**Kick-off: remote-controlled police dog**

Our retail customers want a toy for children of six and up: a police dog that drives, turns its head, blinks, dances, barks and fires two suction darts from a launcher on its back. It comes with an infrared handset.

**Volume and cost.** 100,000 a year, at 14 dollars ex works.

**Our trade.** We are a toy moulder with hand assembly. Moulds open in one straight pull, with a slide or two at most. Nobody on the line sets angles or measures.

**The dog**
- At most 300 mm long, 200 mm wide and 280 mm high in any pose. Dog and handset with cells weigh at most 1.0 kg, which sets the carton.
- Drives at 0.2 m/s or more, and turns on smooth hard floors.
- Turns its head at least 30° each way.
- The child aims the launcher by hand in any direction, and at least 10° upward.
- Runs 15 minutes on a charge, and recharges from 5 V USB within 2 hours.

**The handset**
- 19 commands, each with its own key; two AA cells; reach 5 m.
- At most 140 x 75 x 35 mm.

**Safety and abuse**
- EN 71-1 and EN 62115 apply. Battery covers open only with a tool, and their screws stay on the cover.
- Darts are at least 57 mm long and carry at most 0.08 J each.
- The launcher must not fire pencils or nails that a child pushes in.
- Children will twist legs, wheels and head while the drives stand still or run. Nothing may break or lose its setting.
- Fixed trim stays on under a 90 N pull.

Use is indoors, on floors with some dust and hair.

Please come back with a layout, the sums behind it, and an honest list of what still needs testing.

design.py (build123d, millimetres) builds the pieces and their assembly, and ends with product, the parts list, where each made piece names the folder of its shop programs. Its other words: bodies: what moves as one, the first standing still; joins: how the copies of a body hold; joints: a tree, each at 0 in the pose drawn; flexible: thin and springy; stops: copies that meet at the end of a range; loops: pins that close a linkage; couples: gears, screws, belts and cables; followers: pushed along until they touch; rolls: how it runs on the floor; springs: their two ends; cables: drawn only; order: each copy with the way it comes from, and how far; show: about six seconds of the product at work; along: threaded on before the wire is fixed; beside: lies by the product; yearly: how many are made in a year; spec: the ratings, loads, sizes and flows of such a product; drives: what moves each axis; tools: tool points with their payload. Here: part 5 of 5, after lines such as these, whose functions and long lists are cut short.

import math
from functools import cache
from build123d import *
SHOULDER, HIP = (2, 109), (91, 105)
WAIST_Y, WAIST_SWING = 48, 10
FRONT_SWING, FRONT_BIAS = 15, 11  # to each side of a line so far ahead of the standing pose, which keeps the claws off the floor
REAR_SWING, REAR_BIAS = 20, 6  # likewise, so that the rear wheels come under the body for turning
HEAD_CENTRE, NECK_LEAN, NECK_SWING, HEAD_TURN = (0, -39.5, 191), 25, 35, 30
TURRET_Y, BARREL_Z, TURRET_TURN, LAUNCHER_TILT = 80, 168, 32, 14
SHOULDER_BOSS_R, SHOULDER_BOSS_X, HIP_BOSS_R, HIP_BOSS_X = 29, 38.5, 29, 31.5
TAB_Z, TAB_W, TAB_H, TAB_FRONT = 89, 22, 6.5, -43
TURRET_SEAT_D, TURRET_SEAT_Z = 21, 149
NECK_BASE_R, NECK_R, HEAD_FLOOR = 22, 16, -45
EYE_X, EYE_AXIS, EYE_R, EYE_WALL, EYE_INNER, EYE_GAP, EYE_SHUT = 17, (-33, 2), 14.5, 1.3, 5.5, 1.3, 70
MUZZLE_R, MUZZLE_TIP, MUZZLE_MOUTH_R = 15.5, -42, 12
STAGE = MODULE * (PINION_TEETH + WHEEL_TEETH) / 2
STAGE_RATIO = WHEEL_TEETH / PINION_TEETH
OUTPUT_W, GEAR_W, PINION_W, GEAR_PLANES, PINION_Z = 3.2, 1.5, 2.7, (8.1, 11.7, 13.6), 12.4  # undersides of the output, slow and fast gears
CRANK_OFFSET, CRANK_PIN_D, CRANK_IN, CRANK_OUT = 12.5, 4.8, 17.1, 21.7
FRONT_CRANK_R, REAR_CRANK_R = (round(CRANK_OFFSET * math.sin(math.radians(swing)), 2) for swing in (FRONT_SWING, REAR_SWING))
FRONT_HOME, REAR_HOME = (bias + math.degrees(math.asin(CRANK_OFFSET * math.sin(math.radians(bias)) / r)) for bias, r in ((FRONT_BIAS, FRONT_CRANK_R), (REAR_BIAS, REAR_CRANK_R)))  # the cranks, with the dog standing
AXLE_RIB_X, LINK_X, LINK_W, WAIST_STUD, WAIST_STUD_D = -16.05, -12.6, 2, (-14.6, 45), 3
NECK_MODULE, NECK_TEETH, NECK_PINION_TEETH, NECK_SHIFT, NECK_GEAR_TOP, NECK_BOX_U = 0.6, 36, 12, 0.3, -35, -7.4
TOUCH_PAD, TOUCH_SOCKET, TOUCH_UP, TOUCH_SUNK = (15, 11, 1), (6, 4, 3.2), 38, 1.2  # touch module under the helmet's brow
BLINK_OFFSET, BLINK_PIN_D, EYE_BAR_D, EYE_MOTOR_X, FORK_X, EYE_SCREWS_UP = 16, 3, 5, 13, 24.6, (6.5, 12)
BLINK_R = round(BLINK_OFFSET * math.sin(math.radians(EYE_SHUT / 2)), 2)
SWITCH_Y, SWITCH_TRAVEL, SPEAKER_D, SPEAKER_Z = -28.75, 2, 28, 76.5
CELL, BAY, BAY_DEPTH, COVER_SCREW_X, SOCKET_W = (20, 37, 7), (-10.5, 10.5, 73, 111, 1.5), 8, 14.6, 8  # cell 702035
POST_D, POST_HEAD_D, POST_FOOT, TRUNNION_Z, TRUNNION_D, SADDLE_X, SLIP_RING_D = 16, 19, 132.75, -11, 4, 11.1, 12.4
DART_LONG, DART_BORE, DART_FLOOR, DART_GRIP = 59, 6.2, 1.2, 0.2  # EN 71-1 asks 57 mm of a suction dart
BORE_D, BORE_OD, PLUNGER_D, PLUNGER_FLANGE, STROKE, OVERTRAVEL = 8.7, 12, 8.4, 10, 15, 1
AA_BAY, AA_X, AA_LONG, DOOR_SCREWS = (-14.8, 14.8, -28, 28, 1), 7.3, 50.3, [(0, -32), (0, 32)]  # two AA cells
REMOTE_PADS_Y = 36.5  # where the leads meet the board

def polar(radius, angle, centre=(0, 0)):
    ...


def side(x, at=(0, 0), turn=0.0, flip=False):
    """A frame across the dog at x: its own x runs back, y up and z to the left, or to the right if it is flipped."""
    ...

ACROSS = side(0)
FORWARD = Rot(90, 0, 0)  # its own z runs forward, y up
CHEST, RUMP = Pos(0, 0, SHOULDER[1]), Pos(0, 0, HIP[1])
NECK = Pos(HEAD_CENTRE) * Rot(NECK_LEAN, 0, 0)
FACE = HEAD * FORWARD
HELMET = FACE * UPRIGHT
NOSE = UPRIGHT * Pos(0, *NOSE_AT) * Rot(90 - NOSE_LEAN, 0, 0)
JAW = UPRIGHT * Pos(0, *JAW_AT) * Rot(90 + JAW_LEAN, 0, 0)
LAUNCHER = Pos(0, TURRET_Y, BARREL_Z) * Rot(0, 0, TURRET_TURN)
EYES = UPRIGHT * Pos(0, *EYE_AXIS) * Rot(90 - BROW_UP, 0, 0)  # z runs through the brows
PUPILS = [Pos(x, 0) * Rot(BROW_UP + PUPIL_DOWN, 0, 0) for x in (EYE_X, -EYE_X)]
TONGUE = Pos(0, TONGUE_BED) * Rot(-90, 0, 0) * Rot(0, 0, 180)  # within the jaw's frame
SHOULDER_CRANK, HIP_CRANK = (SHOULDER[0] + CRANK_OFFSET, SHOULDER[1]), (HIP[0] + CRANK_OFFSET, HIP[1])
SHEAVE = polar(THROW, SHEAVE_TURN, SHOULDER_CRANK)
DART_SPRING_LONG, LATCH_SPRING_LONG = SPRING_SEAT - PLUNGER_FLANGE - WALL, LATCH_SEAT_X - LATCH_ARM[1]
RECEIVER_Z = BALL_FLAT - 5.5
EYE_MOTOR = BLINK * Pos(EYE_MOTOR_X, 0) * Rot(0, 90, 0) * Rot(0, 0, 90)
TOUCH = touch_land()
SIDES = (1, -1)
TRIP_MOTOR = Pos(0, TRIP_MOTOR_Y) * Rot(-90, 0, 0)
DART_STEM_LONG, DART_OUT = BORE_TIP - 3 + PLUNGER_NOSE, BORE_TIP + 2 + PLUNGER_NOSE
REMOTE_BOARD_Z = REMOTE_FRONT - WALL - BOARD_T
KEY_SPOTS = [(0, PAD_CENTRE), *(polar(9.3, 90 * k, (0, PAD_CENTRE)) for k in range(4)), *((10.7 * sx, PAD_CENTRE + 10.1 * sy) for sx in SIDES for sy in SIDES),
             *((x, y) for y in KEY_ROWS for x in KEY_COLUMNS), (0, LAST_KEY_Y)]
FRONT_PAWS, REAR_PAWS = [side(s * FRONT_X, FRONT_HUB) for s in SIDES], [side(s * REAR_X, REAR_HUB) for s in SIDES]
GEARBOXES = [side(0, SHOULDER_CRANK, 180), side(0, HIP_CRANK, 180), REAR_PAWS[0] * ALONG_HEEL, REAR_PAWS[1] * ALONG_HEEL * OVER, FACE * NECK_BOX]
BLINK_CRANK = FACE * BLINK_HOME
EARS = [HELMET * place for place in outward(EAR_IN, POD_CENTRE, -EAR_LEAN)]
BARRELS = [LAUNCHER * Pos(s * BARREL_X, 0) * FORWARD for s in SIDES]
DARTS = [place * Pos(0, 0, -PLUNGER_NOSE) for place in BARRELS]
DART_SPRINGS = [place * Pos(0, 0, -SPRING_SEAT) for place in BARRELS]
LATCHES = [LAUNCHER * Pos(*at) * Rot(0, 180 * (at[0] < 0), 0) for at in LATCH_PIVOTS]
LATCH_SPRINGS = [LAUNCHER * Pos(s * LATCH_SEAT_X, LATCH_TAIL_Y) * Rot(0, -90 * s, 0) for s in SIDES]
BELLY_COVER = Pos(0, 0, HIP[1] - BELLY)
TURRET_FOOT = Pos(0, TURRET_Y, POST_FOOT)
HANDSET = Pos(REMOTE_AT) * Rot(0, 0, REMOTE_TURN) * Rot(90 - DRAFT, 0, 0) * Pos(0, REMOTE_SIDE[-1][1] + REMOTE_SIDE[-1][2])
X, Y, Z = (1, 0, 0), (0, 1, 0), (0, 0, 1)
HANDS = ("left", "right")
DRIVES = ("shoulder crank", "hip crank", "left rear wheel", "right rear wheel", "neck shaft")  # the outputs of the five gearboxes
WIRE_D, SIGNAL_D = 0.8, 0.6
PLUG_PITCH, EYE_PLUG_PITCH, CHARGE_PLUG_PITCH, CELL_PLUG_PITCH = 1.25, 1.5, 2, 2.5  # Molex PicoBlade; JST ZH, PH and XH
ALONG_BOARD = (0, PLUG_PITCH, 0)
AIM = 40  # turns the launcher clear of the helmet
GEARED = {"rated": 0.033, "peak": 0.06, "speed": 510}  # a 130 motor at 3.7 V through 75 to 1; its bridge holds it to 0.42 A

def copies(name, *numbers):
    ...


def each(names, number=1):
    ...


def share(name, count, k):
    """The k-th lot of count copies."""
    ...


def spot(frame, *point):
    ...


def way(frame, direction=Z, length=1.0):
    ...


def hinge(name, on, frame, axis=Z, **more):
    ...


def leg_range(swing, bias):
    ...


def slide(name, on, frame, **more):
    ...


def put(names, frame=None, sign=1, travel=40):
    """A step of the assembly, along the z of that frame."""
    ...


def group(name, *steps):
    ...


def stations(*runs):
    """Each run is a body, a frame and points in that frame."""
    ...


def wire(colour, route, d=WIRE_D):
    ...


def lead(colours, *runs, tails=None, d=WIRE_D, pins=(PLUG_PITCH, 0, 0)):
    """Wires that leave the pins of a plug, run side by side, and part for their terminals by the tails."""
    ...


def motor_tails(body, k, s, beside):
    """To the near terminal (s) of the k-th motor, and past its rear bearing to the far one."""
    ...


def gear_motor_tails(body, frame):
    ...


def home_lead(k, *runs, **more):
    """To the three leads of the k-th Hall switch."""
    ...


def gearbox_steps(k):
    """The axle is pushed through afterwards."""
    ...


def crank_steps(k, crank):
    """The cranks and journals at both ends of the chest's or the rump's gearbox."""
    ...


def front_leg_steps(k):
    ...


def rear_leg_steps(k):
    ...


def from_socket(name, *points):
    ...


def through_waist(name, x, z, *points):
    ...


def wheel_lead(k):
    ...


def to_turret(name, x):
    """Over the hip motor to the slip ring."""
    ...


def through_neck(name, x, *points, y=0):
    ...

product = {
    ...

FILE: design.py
    "joints": [
        hinge("shoulder crank", "chest", GEARBOXES[0]),
        *(hinge(f"{hand} front leg", "chest", side(s * SHOULDER_BOSS_X, SHOULDER), range=leg_range(FRONT_SWING, FRONT_BIAS)) for hand, s in zip(HANDS, SIDES)),
        hinge("waist link", "shoulder crank", side(LINK_X + LINK_W / 2, SHEAVE)),
        {**hinge("rump", "chest", RUMP * Pos(0, WAIST_Y), range=[-WAIST_SWING - 0.5, WAIST_SWING + 0.5]), "name": "waist"},
        hinge("hip crank", "rump", GEARBOXES[1]),
        *(hinge(f"{hand} rear leg", "rump", side(s * HIP_BOSS_X, HIP), range=leg_range(REAR_SWING, REAR_BIAS)) for hand, s in zip(HANDS, SIDES)),
        *(hinge(f"{hand} front wheel", f"{hand} front leg", paw) for hand, paw in zip(HANDS, FRONT_PAWS)),
        *(hinge(f"{hand} rear wheel", f"{hand} rear leg", paw) for hand, paw in zip(HANDS, REAR_PAWS)),
        {**hinge("head", "chest", NECK * Pos(0, 0, HEAD_FLOOR), range=[-NECK_SWING - HEAD_TURN, NECK_SWING - HEAD_TURN]), "name": "neck"},
        hinge("neck shaft", "head", GEARBOXES[4]),
        *(hinge(f"{name} {part}", on, box * Pos(k * STAGE, 0, GEAR_PLANES[1]), (0, 0, s))
          for name, on, box, s in zip(DRIVES, ("chest", "rump", "left rear leg", "right rear leg", "head"), GEARBOXES, (1, 1, 1, -1, 1)) for k, part in enumerate(("slow gear", "fast gear", "rotor"), 1)),
        hinge("blink crank", "head", BLINK_CRANK),
        hinge("eyes", "head", FACE * EYES, X, range=[-0.5, EYE_SHUT + 0.5]),
        hinge("turret", "rump", Pos(0, TURRET_Y, TURRET_SEAT_Z), holds_by=["Turret ring-1", "Rump upper-1"]),
        hinge("launcher", "turret", LAUNCHER * Pos(0, 0, TRUNNION_Z), (-1, 0, 0), range=[0, LAUNCHER_TILT], holds_by=["Tilt ring-1", "Launcher lower-1"]),
        hinge("trip cam", "launcher", LAUNCHER * TRIP_MOTOR),
        *(hinge(f"{hand} latch", "launcher", place, (0, 0, -1), range=[0, 15]) for hand, place in zip(HANDS, LATCHES)),
        *(slide(f"{hand} plunger", "launcher", place, range=[-OVERTRAVEL, STROKE], after={"turret": AIM, f"{hand} dart": DART_OUT, "trip cam": -90 * s}, holds_by=each("Latch, Plunger", k)) for k, (hand, s, place) in enumerate(zip(HANDS, SIDES, BARRELS), 1)),
        *(slide(f"{hand} dart", "launcher", place, range=[0, DART_OUT], comes_out=True, after={"turret": AIM}, holds_by=each("Dart cup, Bore", k)) for k, (hand, place) in enumerate(zip(HANDS, DARTS), 1)),
        slide("switch", "chest", side(0, (SWITCH_Y, TAB_Z)), range=[-SWITCH_TRAVEL, 0], holds_by=["Switch lever-1", "Switch-1"]),
    ],
    "stops": [
        *({"joint": f"{hand} plunger", "at": at, "between": [f"Plunger-{k}", other]} for k, hand in enumerate(HANDS, 1) for at, other in ((-OVERTRAVEL, "Launcher lower-1"), (STROKE, f"Bore-{k}"))),
        *({"joint": "switch", "at": at, "between": ["Switch lever-1", "Switch-1"]} for at in (-SWITCH_TRAVEL, 0)),
        *({"joint": "launcher", "at": at, "between": ["Launcher lower-1", "Turret post-1"]} for at in (0, LAUNCHER_TILT)),
    ],
    "loops": [
        *({"type": "slot", "between": [f"{hand} {end} leg", crank], "at": [s * (CRANK_OUT + 1.5), *pin], "axis": list(X), "along": [0, *polar(1, bias)]}
          for end, crank, pin, bias in (("front", "shoulder crank", polar(FRONT_CRANK_R, FRONT_HOME, SHOULDER_CRANK), FRONT_BIAS), ("rear", "hip crank", polar(REAR_CRANK_R, REAR_HOME, HIP_CRANK), REAR_BIAS))
          for hand, s in zip(HANDS, SIDES)),
        {"type": "slot", "between": ["waist link", "rump"], "at": [*WAIST_STUD, HIP[1]], "axis": list(Z), "along": list(X)},
        {"type": "slot", "between": ["eyes", "blink crank"], "at": spot(BLINK_CRANK, BLINK_R, 0, FORK_X - EYE_MOTOR_X), "axis": way(BLINK_CRANK), "along": way(FACE * EYES)},
    ],
    "couples": [
        {"follows": "neck shaft", "drive": "neck", "ratio": -NECK_TEETH / NECK_PINION_TEETH, "between": ["Neck pinion-1", "Neck gear-1"]},
        *({"follows": f"{name} {part}", "drive": f"{name} {before}".strip(), "ratio": -STAGE_RATIO, "between": pair}
          for k, name in enumerate(DRIVES, 1) for before, part, pair in (("", "slow gear", [f"Cluster gear-{2 * k - 1}", f"Output gear-{k}"]), ("slow gear", "fast gear", share("Cluster gear", 2, k)[::-1]), ("fast gear", "rotor", [f"Pinion-{k}", f"Cluster gear-{2 * k}"]))),
    ],
    "followers": [{"joint": f"{hand} latch", "between": [f"Latch-{k}", "Trip cam-1"], "toward": -1} for k, hand in enumerate(HANDS, 1)],

    "springs": [
        *({"copy": f"Dart spring-{k}", "from": ["launcher", spot(place)], "to": [f"{hand} plunger", spot(place, 0, 0, DART_SPRING_LONG)]} for k, (hand, place) in enumerate(zip(HANDS, DART_SPRINGS), 1)),
        *({"copy": f"Latch spring-{k}", "from": ["launcher", spot(place)], "to": [f"{hand} latch", spot(place, 0, 0, LATCH_SPRING_LONG)]} for k, (hand, place) in enumerate(zip(HANDS, LATCH_SPRINGS), 1)),
    ],
    "rolls": {"along": [0, -1, 0], "wheels": [[f"{hand} {end} wheel", f"{tread}-{k}"] for end, tread in (("front", "Front wheel"), ("rear", "Tyre")) for k, hand in enumerate(HANDS, 1)]},
    "drives": [
        *({"joint": name, "by": each("Motor, Motor shaft", k), **GEARED} for k, name in enumerate(DRIVES[:4], 1)),
        {"joint": "neck", "by": each("Motor, Motor shaft", 5), "rated": 0.09, "peak": 0.16, "speed": 170},
        *({"joint": name, "by": each("Gear motor, Gear motor shaft", k), "rated": 0.02, "peak": peak, "speed": 600} for k, (name, peak) in enumerate((("blink crank", 0.08), ("trip cam", 0.04)), 1)),
    ],
    "tools": [{"on": "Muzzle-1", "at": spot(BARRELS[0], 0, 0, -MUZZLE_TIP), "payload_kg": 0.002}],
    # Rails: the built-in cell (3.7 V, 6 A at most; plug and fuse 3 A) feeds VM through a MOSFET that the chest switch turns on, so the switch cuts every drive;
    # 3 V (0.25 A) comes from VM; 5 V (0.3 A) from the charge socket feeds the charger, which reads the cell's thermistor, and holds the MOSFET off.
    # Sense resistors limit the bridges, so that all loads together take 2.9 A, and a stalled motor 0.7 W. Each lead ends in a keyed plug at the main board:
    #   shoulder and neck motors (0.42 A each): bridge U2;  trip motor (0.22 A, through the slip ring) and hip motor (0.42 A): U3;
    #   wheel motors (0.42 A each): U4, through waist, hip journals and knees;  eye motor (0.31 A): transistor Q2, through the neck;  speaker (0.25 A): amplifier U6;
    #   infrared receiver, touch module and the Hall switches of shoulders, hips, neck, eyes and trip cam: 3 V, and inputs of the controller U1.
    # The remote's two AA cells (3 V, 0.1 A in pulses) feed its encoder and lamp.
    "cables": [
        *lead("red yellow black", from_socket("cell", (18.5, -3, 99), (12, 3, 95), (3, 11, 94), (0, 24, 94.5)), ("rump", Pos(), (0, 42, 95), (0, 58, 90), (0, 68, 88), (0, 71.8, 83)),
              tails=[("rump", BELLY_COVER, (2.5 * k, 71.8, CELL[2] - 1), (2.5 * k, HIP[0] + 1 - CELL[1] / 2, CELL[2] / 2)) for k in (-1, 0, 1)], d=1, pins=(0, CELL_PLUG_PITCH, 0)),
        *lead("red black", *through_waist("charge", -6, 95, (-6, 60, 90), (-6, 80, 87), (-3, 102, 93), (0, 109.5, 102)), tails=[("rump", RUMP, (1.5 * s, 115, 1.5 * s)) for s in SIDES], pins=(0, CHARGE_PLUG_PITCH, 0)),
        *lead("yellow white", *through_waist("hip", -7.5, 98, (-8, 60, 92), (-8, 75, 90), (-12, 82, 90.5), (-18.5, 80, 93), (-18.5, 74.5, 96.5)), tails=motor_tails("rump", 2, 1, -1)),
        *lead("orange white", *to_turret("trip", 1.8)),
        *lead("red black green", *to_turret("trip home", -1.8), d=SIGNAL_D),
        *lead("orange white", ("turret", TURRET_FOOT, (0, 0, 15), (0, 0, 20)), ("launcher", LAUNCHER, (0, -4.4, -9), (0, -7, -4.6), (0, -4.8, -0.9)), tails=gear_motor_tails("launcher", LAUNCHER * TRIP_MOTOR)),
        *lead("red black grey", *through_waist("receiver", -5, 103.5, (-2, 46, 114), (0, WAIST_Y, HIP[1] + RECEIVER_Z - 1))),
        *wheel_lead(1),
        *wheel_lead(2),
        *lead("yellow white", from_socket("shoulder", (-17.5, -6, 96), (-18.5, -14.5, 100.5)), tails=motor_tails("chest", 1, 1, -1)),
        *lead("brown white", from_socket("speaker", (11, 14, 92.5), (7, 15.5, 87), (2, 13, 83.2)), tails=[("chest", Pos(), (x, 9.3, SPEAKER_Z + 3.9)) for x in (-1.5, 1.5)]),
        *lead("green white", *through_neck("neck", -1.8, (-3, -30, 6), (-8, -26, 14), (-14, -10, 15), (-18, 3, 15), (-22, 9, 12.5)), tails=motor_tails("head", 5, -1, 1)),
        *lead("purple white", *through_neck("eyes", 0, (0, -30, 6), (-2, -26, 14), (-8, -10, 16), (-17, -2, 17), (-20, 6, 15.5)), tails=gear_motor_tails("head", FACE * EYE_MOTOR), pins=(0, EYE_PLUG_PITCH, 0)),
        *lead("red black grey", *through_neck("touch", 1.6, (3, -30, 6), (4, -26, 14), (7, -10, 14), (8, 8, 5), (4, 26, 2), (0, 39, 1.2), (0, 44.6, 1.4)),
              ("head", HELMET * TOUCH, (0, TOUCH_PAD[1] / 2, -TOUCH_PAD[2] - TOUCH_SOCKET[2] / 2)), d=SIGNAL_D),
        *home_lead(1, from_socket("shoulder home", (-12, 3, 96), (0, 11, 95.5), (5.5, 14.2, 97)), pins=ALONG_BOARD),
        *home_lead(2, *through_waist("hip home", -5, 101, (-5.5, 54, 111), (-6, 66, 118), (-5, 92, 119), (0, 105, 119), (3, 110, 117), (5, 109.4, 113.8))),
        *home_lead(3, *through_neck("neck home", 0, (4, -32.5, -4), (6.5, -32.5, -10), (4, -33, -14), (0, -33.7, -13), y=1.4)),
        *home_lead(4, *through_neck("eyes home", 0, (1.5, -31, 8), (5, -26, 16.5), (12, -15, 16), (17.5, -5, 14.5), (18.2, -0.8, 16.5), y=-1.4)),
        *home_lead(5, ("turret", TURRET_FOOT, (1.5, 0, 15), (2.5, 1, 20)), ("launcher", LAUNCHER, (6, 5, -8), (9, 12, -8), (9, 28, -8), (8, 35.5, -6))),
        *(wire(colour, stations(("chest", HANDSET, (x, AA_BAY[3] - 1.2, -4.5), (x, AA_BAY[3] - 1.7, -1.2), (x, AA_BAY[3] + 0.8, 1.5), (x, AA_BAY[3] + 5, 1.9), (x, REMOTE_PADS_Y, REMOTE_BOARD_Z))), 0.7) for colour, x in (("red", AA_X), ("black", -AA_X))),
        *(wire(colour, stations(("chest", HANDSET, (1.3 * s, 43.2, 0), (1.8 * s, 41, 0.3), (2 * s, 39, 1.3), (2 * s, 38, REMOTE_BOARD_Z))), 0.5) for colour, s in zip(("black", "red"), SIDES)),
    ],
    "beside": [*each("Remote front, Remote back")],
    # The chest stays open until the last lead is plugged in: cell and rear legs before the shoulder drive covers their sockets, then the back, and the head with the chest's upper half.
    "order": [
        put("Chest lower-1"), put("Speaker-1", CHEST),
        group("board", put("Main board-1"), put(each("Switch, Switch lever"), CHEST)),
        put("@board", CHEST), put(copies("Board screw", 1, 2), CHEST), put("Chest tab-1", FORWARD),
        group("cover", put("Battery cover-1"), put(copies("Cover screw", 1, 2), CHEST, -1), put(copies("Retaining washer", 1, 2), CHEST)),
        group("belly", put("Rump lower-1"), put("Cell-1", CHEST, -1), put("@cover", CHEST, -1), put("Charge socket-1", CHEST)), put("@belly", CHEST, 1, 60),
        group("hip drive", *gearbox_steps(2), put("Axle-2", ACROSS, -1, 45), *crank_steps(2, "Rear crank")), put("@hip drive", CHEST),
        *rear_leg_steps(1), *rear_leg_steps(2),
        group("shoulder drive", *gearbox_steps(1), put("Axle-1", ACROSS, -1, 45), put("Eccentric-1", ACROSS, -1), put("Waist link-1", ACROSS, -1), *crank_steps(1, "Crank")), put("@shoulder drive", CHEST),
        group("turret", put("Turret post-1"), put(each("Slip ring, Slip ring rotor"), CHEST, -1), *(put(f"Tilt ring-{k}", LAUNCHER * ACROSS, s) for k, s in enumerate(SIDES, 1))),
        group("trip motor", put(each("Gear motor, Gear motor shaft", 2)), put("Trip cam-1", LAUNCHER * TRIP_MOTOR), put("Magnet-5", LAUNCHER * TRIP_MOTOR)),
        *(group(f"{hand} plunger", put(f"Guard pin-{k}"), *(put(name, BARRELS[0], 1, 60) for name in each("Dart spring, Plunger, Bore", k))) for k, hand in enumerate(HANDS, 1)),
        *(group(f"{hand} latch", put(f"Latch-{k}"), put(f"Latch spring-{k}", LATCH_SPRINGS[k - 1], -1)) for k, hand in enumerate(HANDS, 1)),
        *(group(f"{hand} dart", put(f"Dart stem-{k}"), put(f"Dart cup-{k}", BARRELS[0])) for k, hand in enumerate(HANDS, 1)),
        group("back", put("Launcher lower-1"), put("Hall switch-5", CHEST), put("@turret", CHEST, 1, 45), put("@trip motor", CHEST), *(put(f"@{hand} {name}", CHEST) for name in ("latch", "plunger") for hand in HANDS),
              put(copies("Side gun", 1, 2), CHEST), put("Launcher upper-1", CHEST), put(share("Launcher screw", 4, 1), CHEST, -1), put(copies("Muzzle", 1, 2), BARRELS[0]),
              *(put(f"@{hand} dart", BARRELS[0], 1, DART_LONG) for hand in HANDS),
              put("Rump upper-1", CHEST, -1), put("Turret ring-1", CHEST, -1), put("Turret retainer-1", CHEST, -1), put("Torque arm-1", CHEST, -1), put("Receiver-1", CHEST, -1),
              put("Tail-1", FORWARD, -1), put("Tail screw-1", FORWARD, -1), put("Tail cap-1", FORWARD, -1)),
        put("@back", CHEST, 1, 50), put(share("Rump screw", 3, 1), CHEST, -1, 50),
        group("neck drive", *gearbox_steps(5), put("Axle-3", GEARBOXES[4], 1, 45), put("Neck pinion-1", GEARBOXES[4])),
        group("neck", put("Neck gear-1"), put("Magnet-3", NECK, -1), put("Neck-1", NECK, -1), put(copies("Neck gear screw", 1, 2), NECK)),
        group("eyes", put("Eye pair-1"), *(put(f"Pupil-{k}", FACE * EYES * place) for k, place in enumerate(PUPILS, 1)), put(copies("Brow", 1, 2), FACE * EYES)),
        group("eye drive", put("Eye frame-1"), put(each("Gear motor, Gear motor shaft"), BLINK_CRANK), put("Hall switch-4", BLINK_CRANK),
              group("blink crank", put("Blink crank-1"), put("Magnet-4", BLINK_CRANK, -1)), put("@blink crank", BLINK_CRANK)),
        group("jaw", put("Jaw-1"), put("Tongue-1", FACE * JAW * TONGUE)),
        group("face", put("Face shell-1"), put("Nose-1", FACE * NOSE), put("@jaw", FACE * JAW), put("Jaw screw-1", FACE * JAW, -1, 20), put("@eyes", FACE, -1, 60),
              {"put": ["@eye drive"], "path": [way(FACE * EYES, Z, -17), way(FACE, Z, -40)]}, put(copies("Eye screw", 1, 2), FACE, -1)),
        *(group(f"{hand} ear", put(f"Ear-{k}"), put(f"Ear back-{k}", EARS[k - 1], -1)) for k, hand in enumerate(HANDS, 1)),
        *(group(f"{hand} pod", put(f"Helmet side {hand}-1"), put(f"@{hand} ear", ear * Rot(-90, 0, 0))) for hand, ear in zip(HANDS, EARS)),
        group("helmet", put("Helmet-1"), put("Touch pad-1", HELMET, -1, 80), *(put(names, EARS[k - 1]) for k, hand in enumerate(HANDS, 1) for names in (f"@{hand} pod", share("Pod screw", 2, k), f"Pod disc-{k}"))),
        group("neck in mesh", put("@neck"), put("@neck drive", NECK)),  # one in each hand, in any tooth; both are laid into the skull, which lies open side up
        group("head", put("Skull-1"), put("Hall switch-3", FACE), put("@neck in mesh", FACE), put("Neck drive screw-1", FACE),
              put("@face", FACE, 1, 60), put(share("Head screw", 4, 1), FACE, -1), put("@helmet", HELMET, 1, 90), put(copies("Helmet screw", 1, 2), NECK)),
        group("shoulders", put("Chest upper-1"), put("Collar-1", NECK), put("@head", NECK, 1, 60), put(copies("Neck screw", 1, 2), NECK, -1)),
        {"put": ["@shoulders"], "path": [[0, 0, 15], [0, -110, 0]]}, put(share("Chest screw", 4, 1), CHEST, -1, 50), {"put": ["Waist cap-1"], "path": [[0, 0, 6], [-60, 0, 0]]},
        *front_leg_steps(1), *front_leg_steps(2),
        group("keypad", put("Keypad-1"), put(share("Key pill", len(KEY_SPOTS), 1), HANDSET, -1)),
        put("Remote front-1", CHEST, 1, 20), put("Remote plate-1", HANDSET), put("@keypad", HANDSET, -1), put("Remote board-1", HANDSET, -1), put("Remote lamp-1", HANDSET, -1), put("Remote back-1", HANDSET, -1),
        put(share("Remote screw", 4, 1), HANDSET, -1), put(each("Plus contact, Minus contact, Bridge contact"), HANDSET, -1), put(copies("AA cell", 1, 2), HANDSET, -1),
        group("door", put("Remote door-1"), put(copies("Door screw", 1, 2), HANDSET, -1), put(copies("Retaining washer", 3, 4), HANDSET)), put("@door", HANDSET, -1),
    ],
    "show": [
        {"move": {"roll": 70, "neck": -HEAD_TURN}, "seconds": 1.1},
        {"move": {"shoulder crank": 360, "neck": -HEAD_TURN - NECK_SWING, "blink crank": 360}, "seconds": 1.2},
        {"move": {"hip crank": 140, "neck": 0}, "seconds": 1.1},
        {"move": {"hip crank": 0, "turret": AIM, "launcher": LAUNCHER_TILT}, "seconds": 0.9},
        {"move": {"trip cam": -90}, "seconds": 0.3},
        {"move": {"left plunger": STROKE, "left dart": DART_OUT}, "seconds": 0.3},
        {"move": {"trip cam": -180, "roll": 0, "neck": -HEAD_TURN, "blink crank": 720}, "seconds": 1.2},
    ],
    "spec": {"grams": 905, "volts": 3.7},  # 795 g for the dog; the remote with its cells is estimated at 110
}
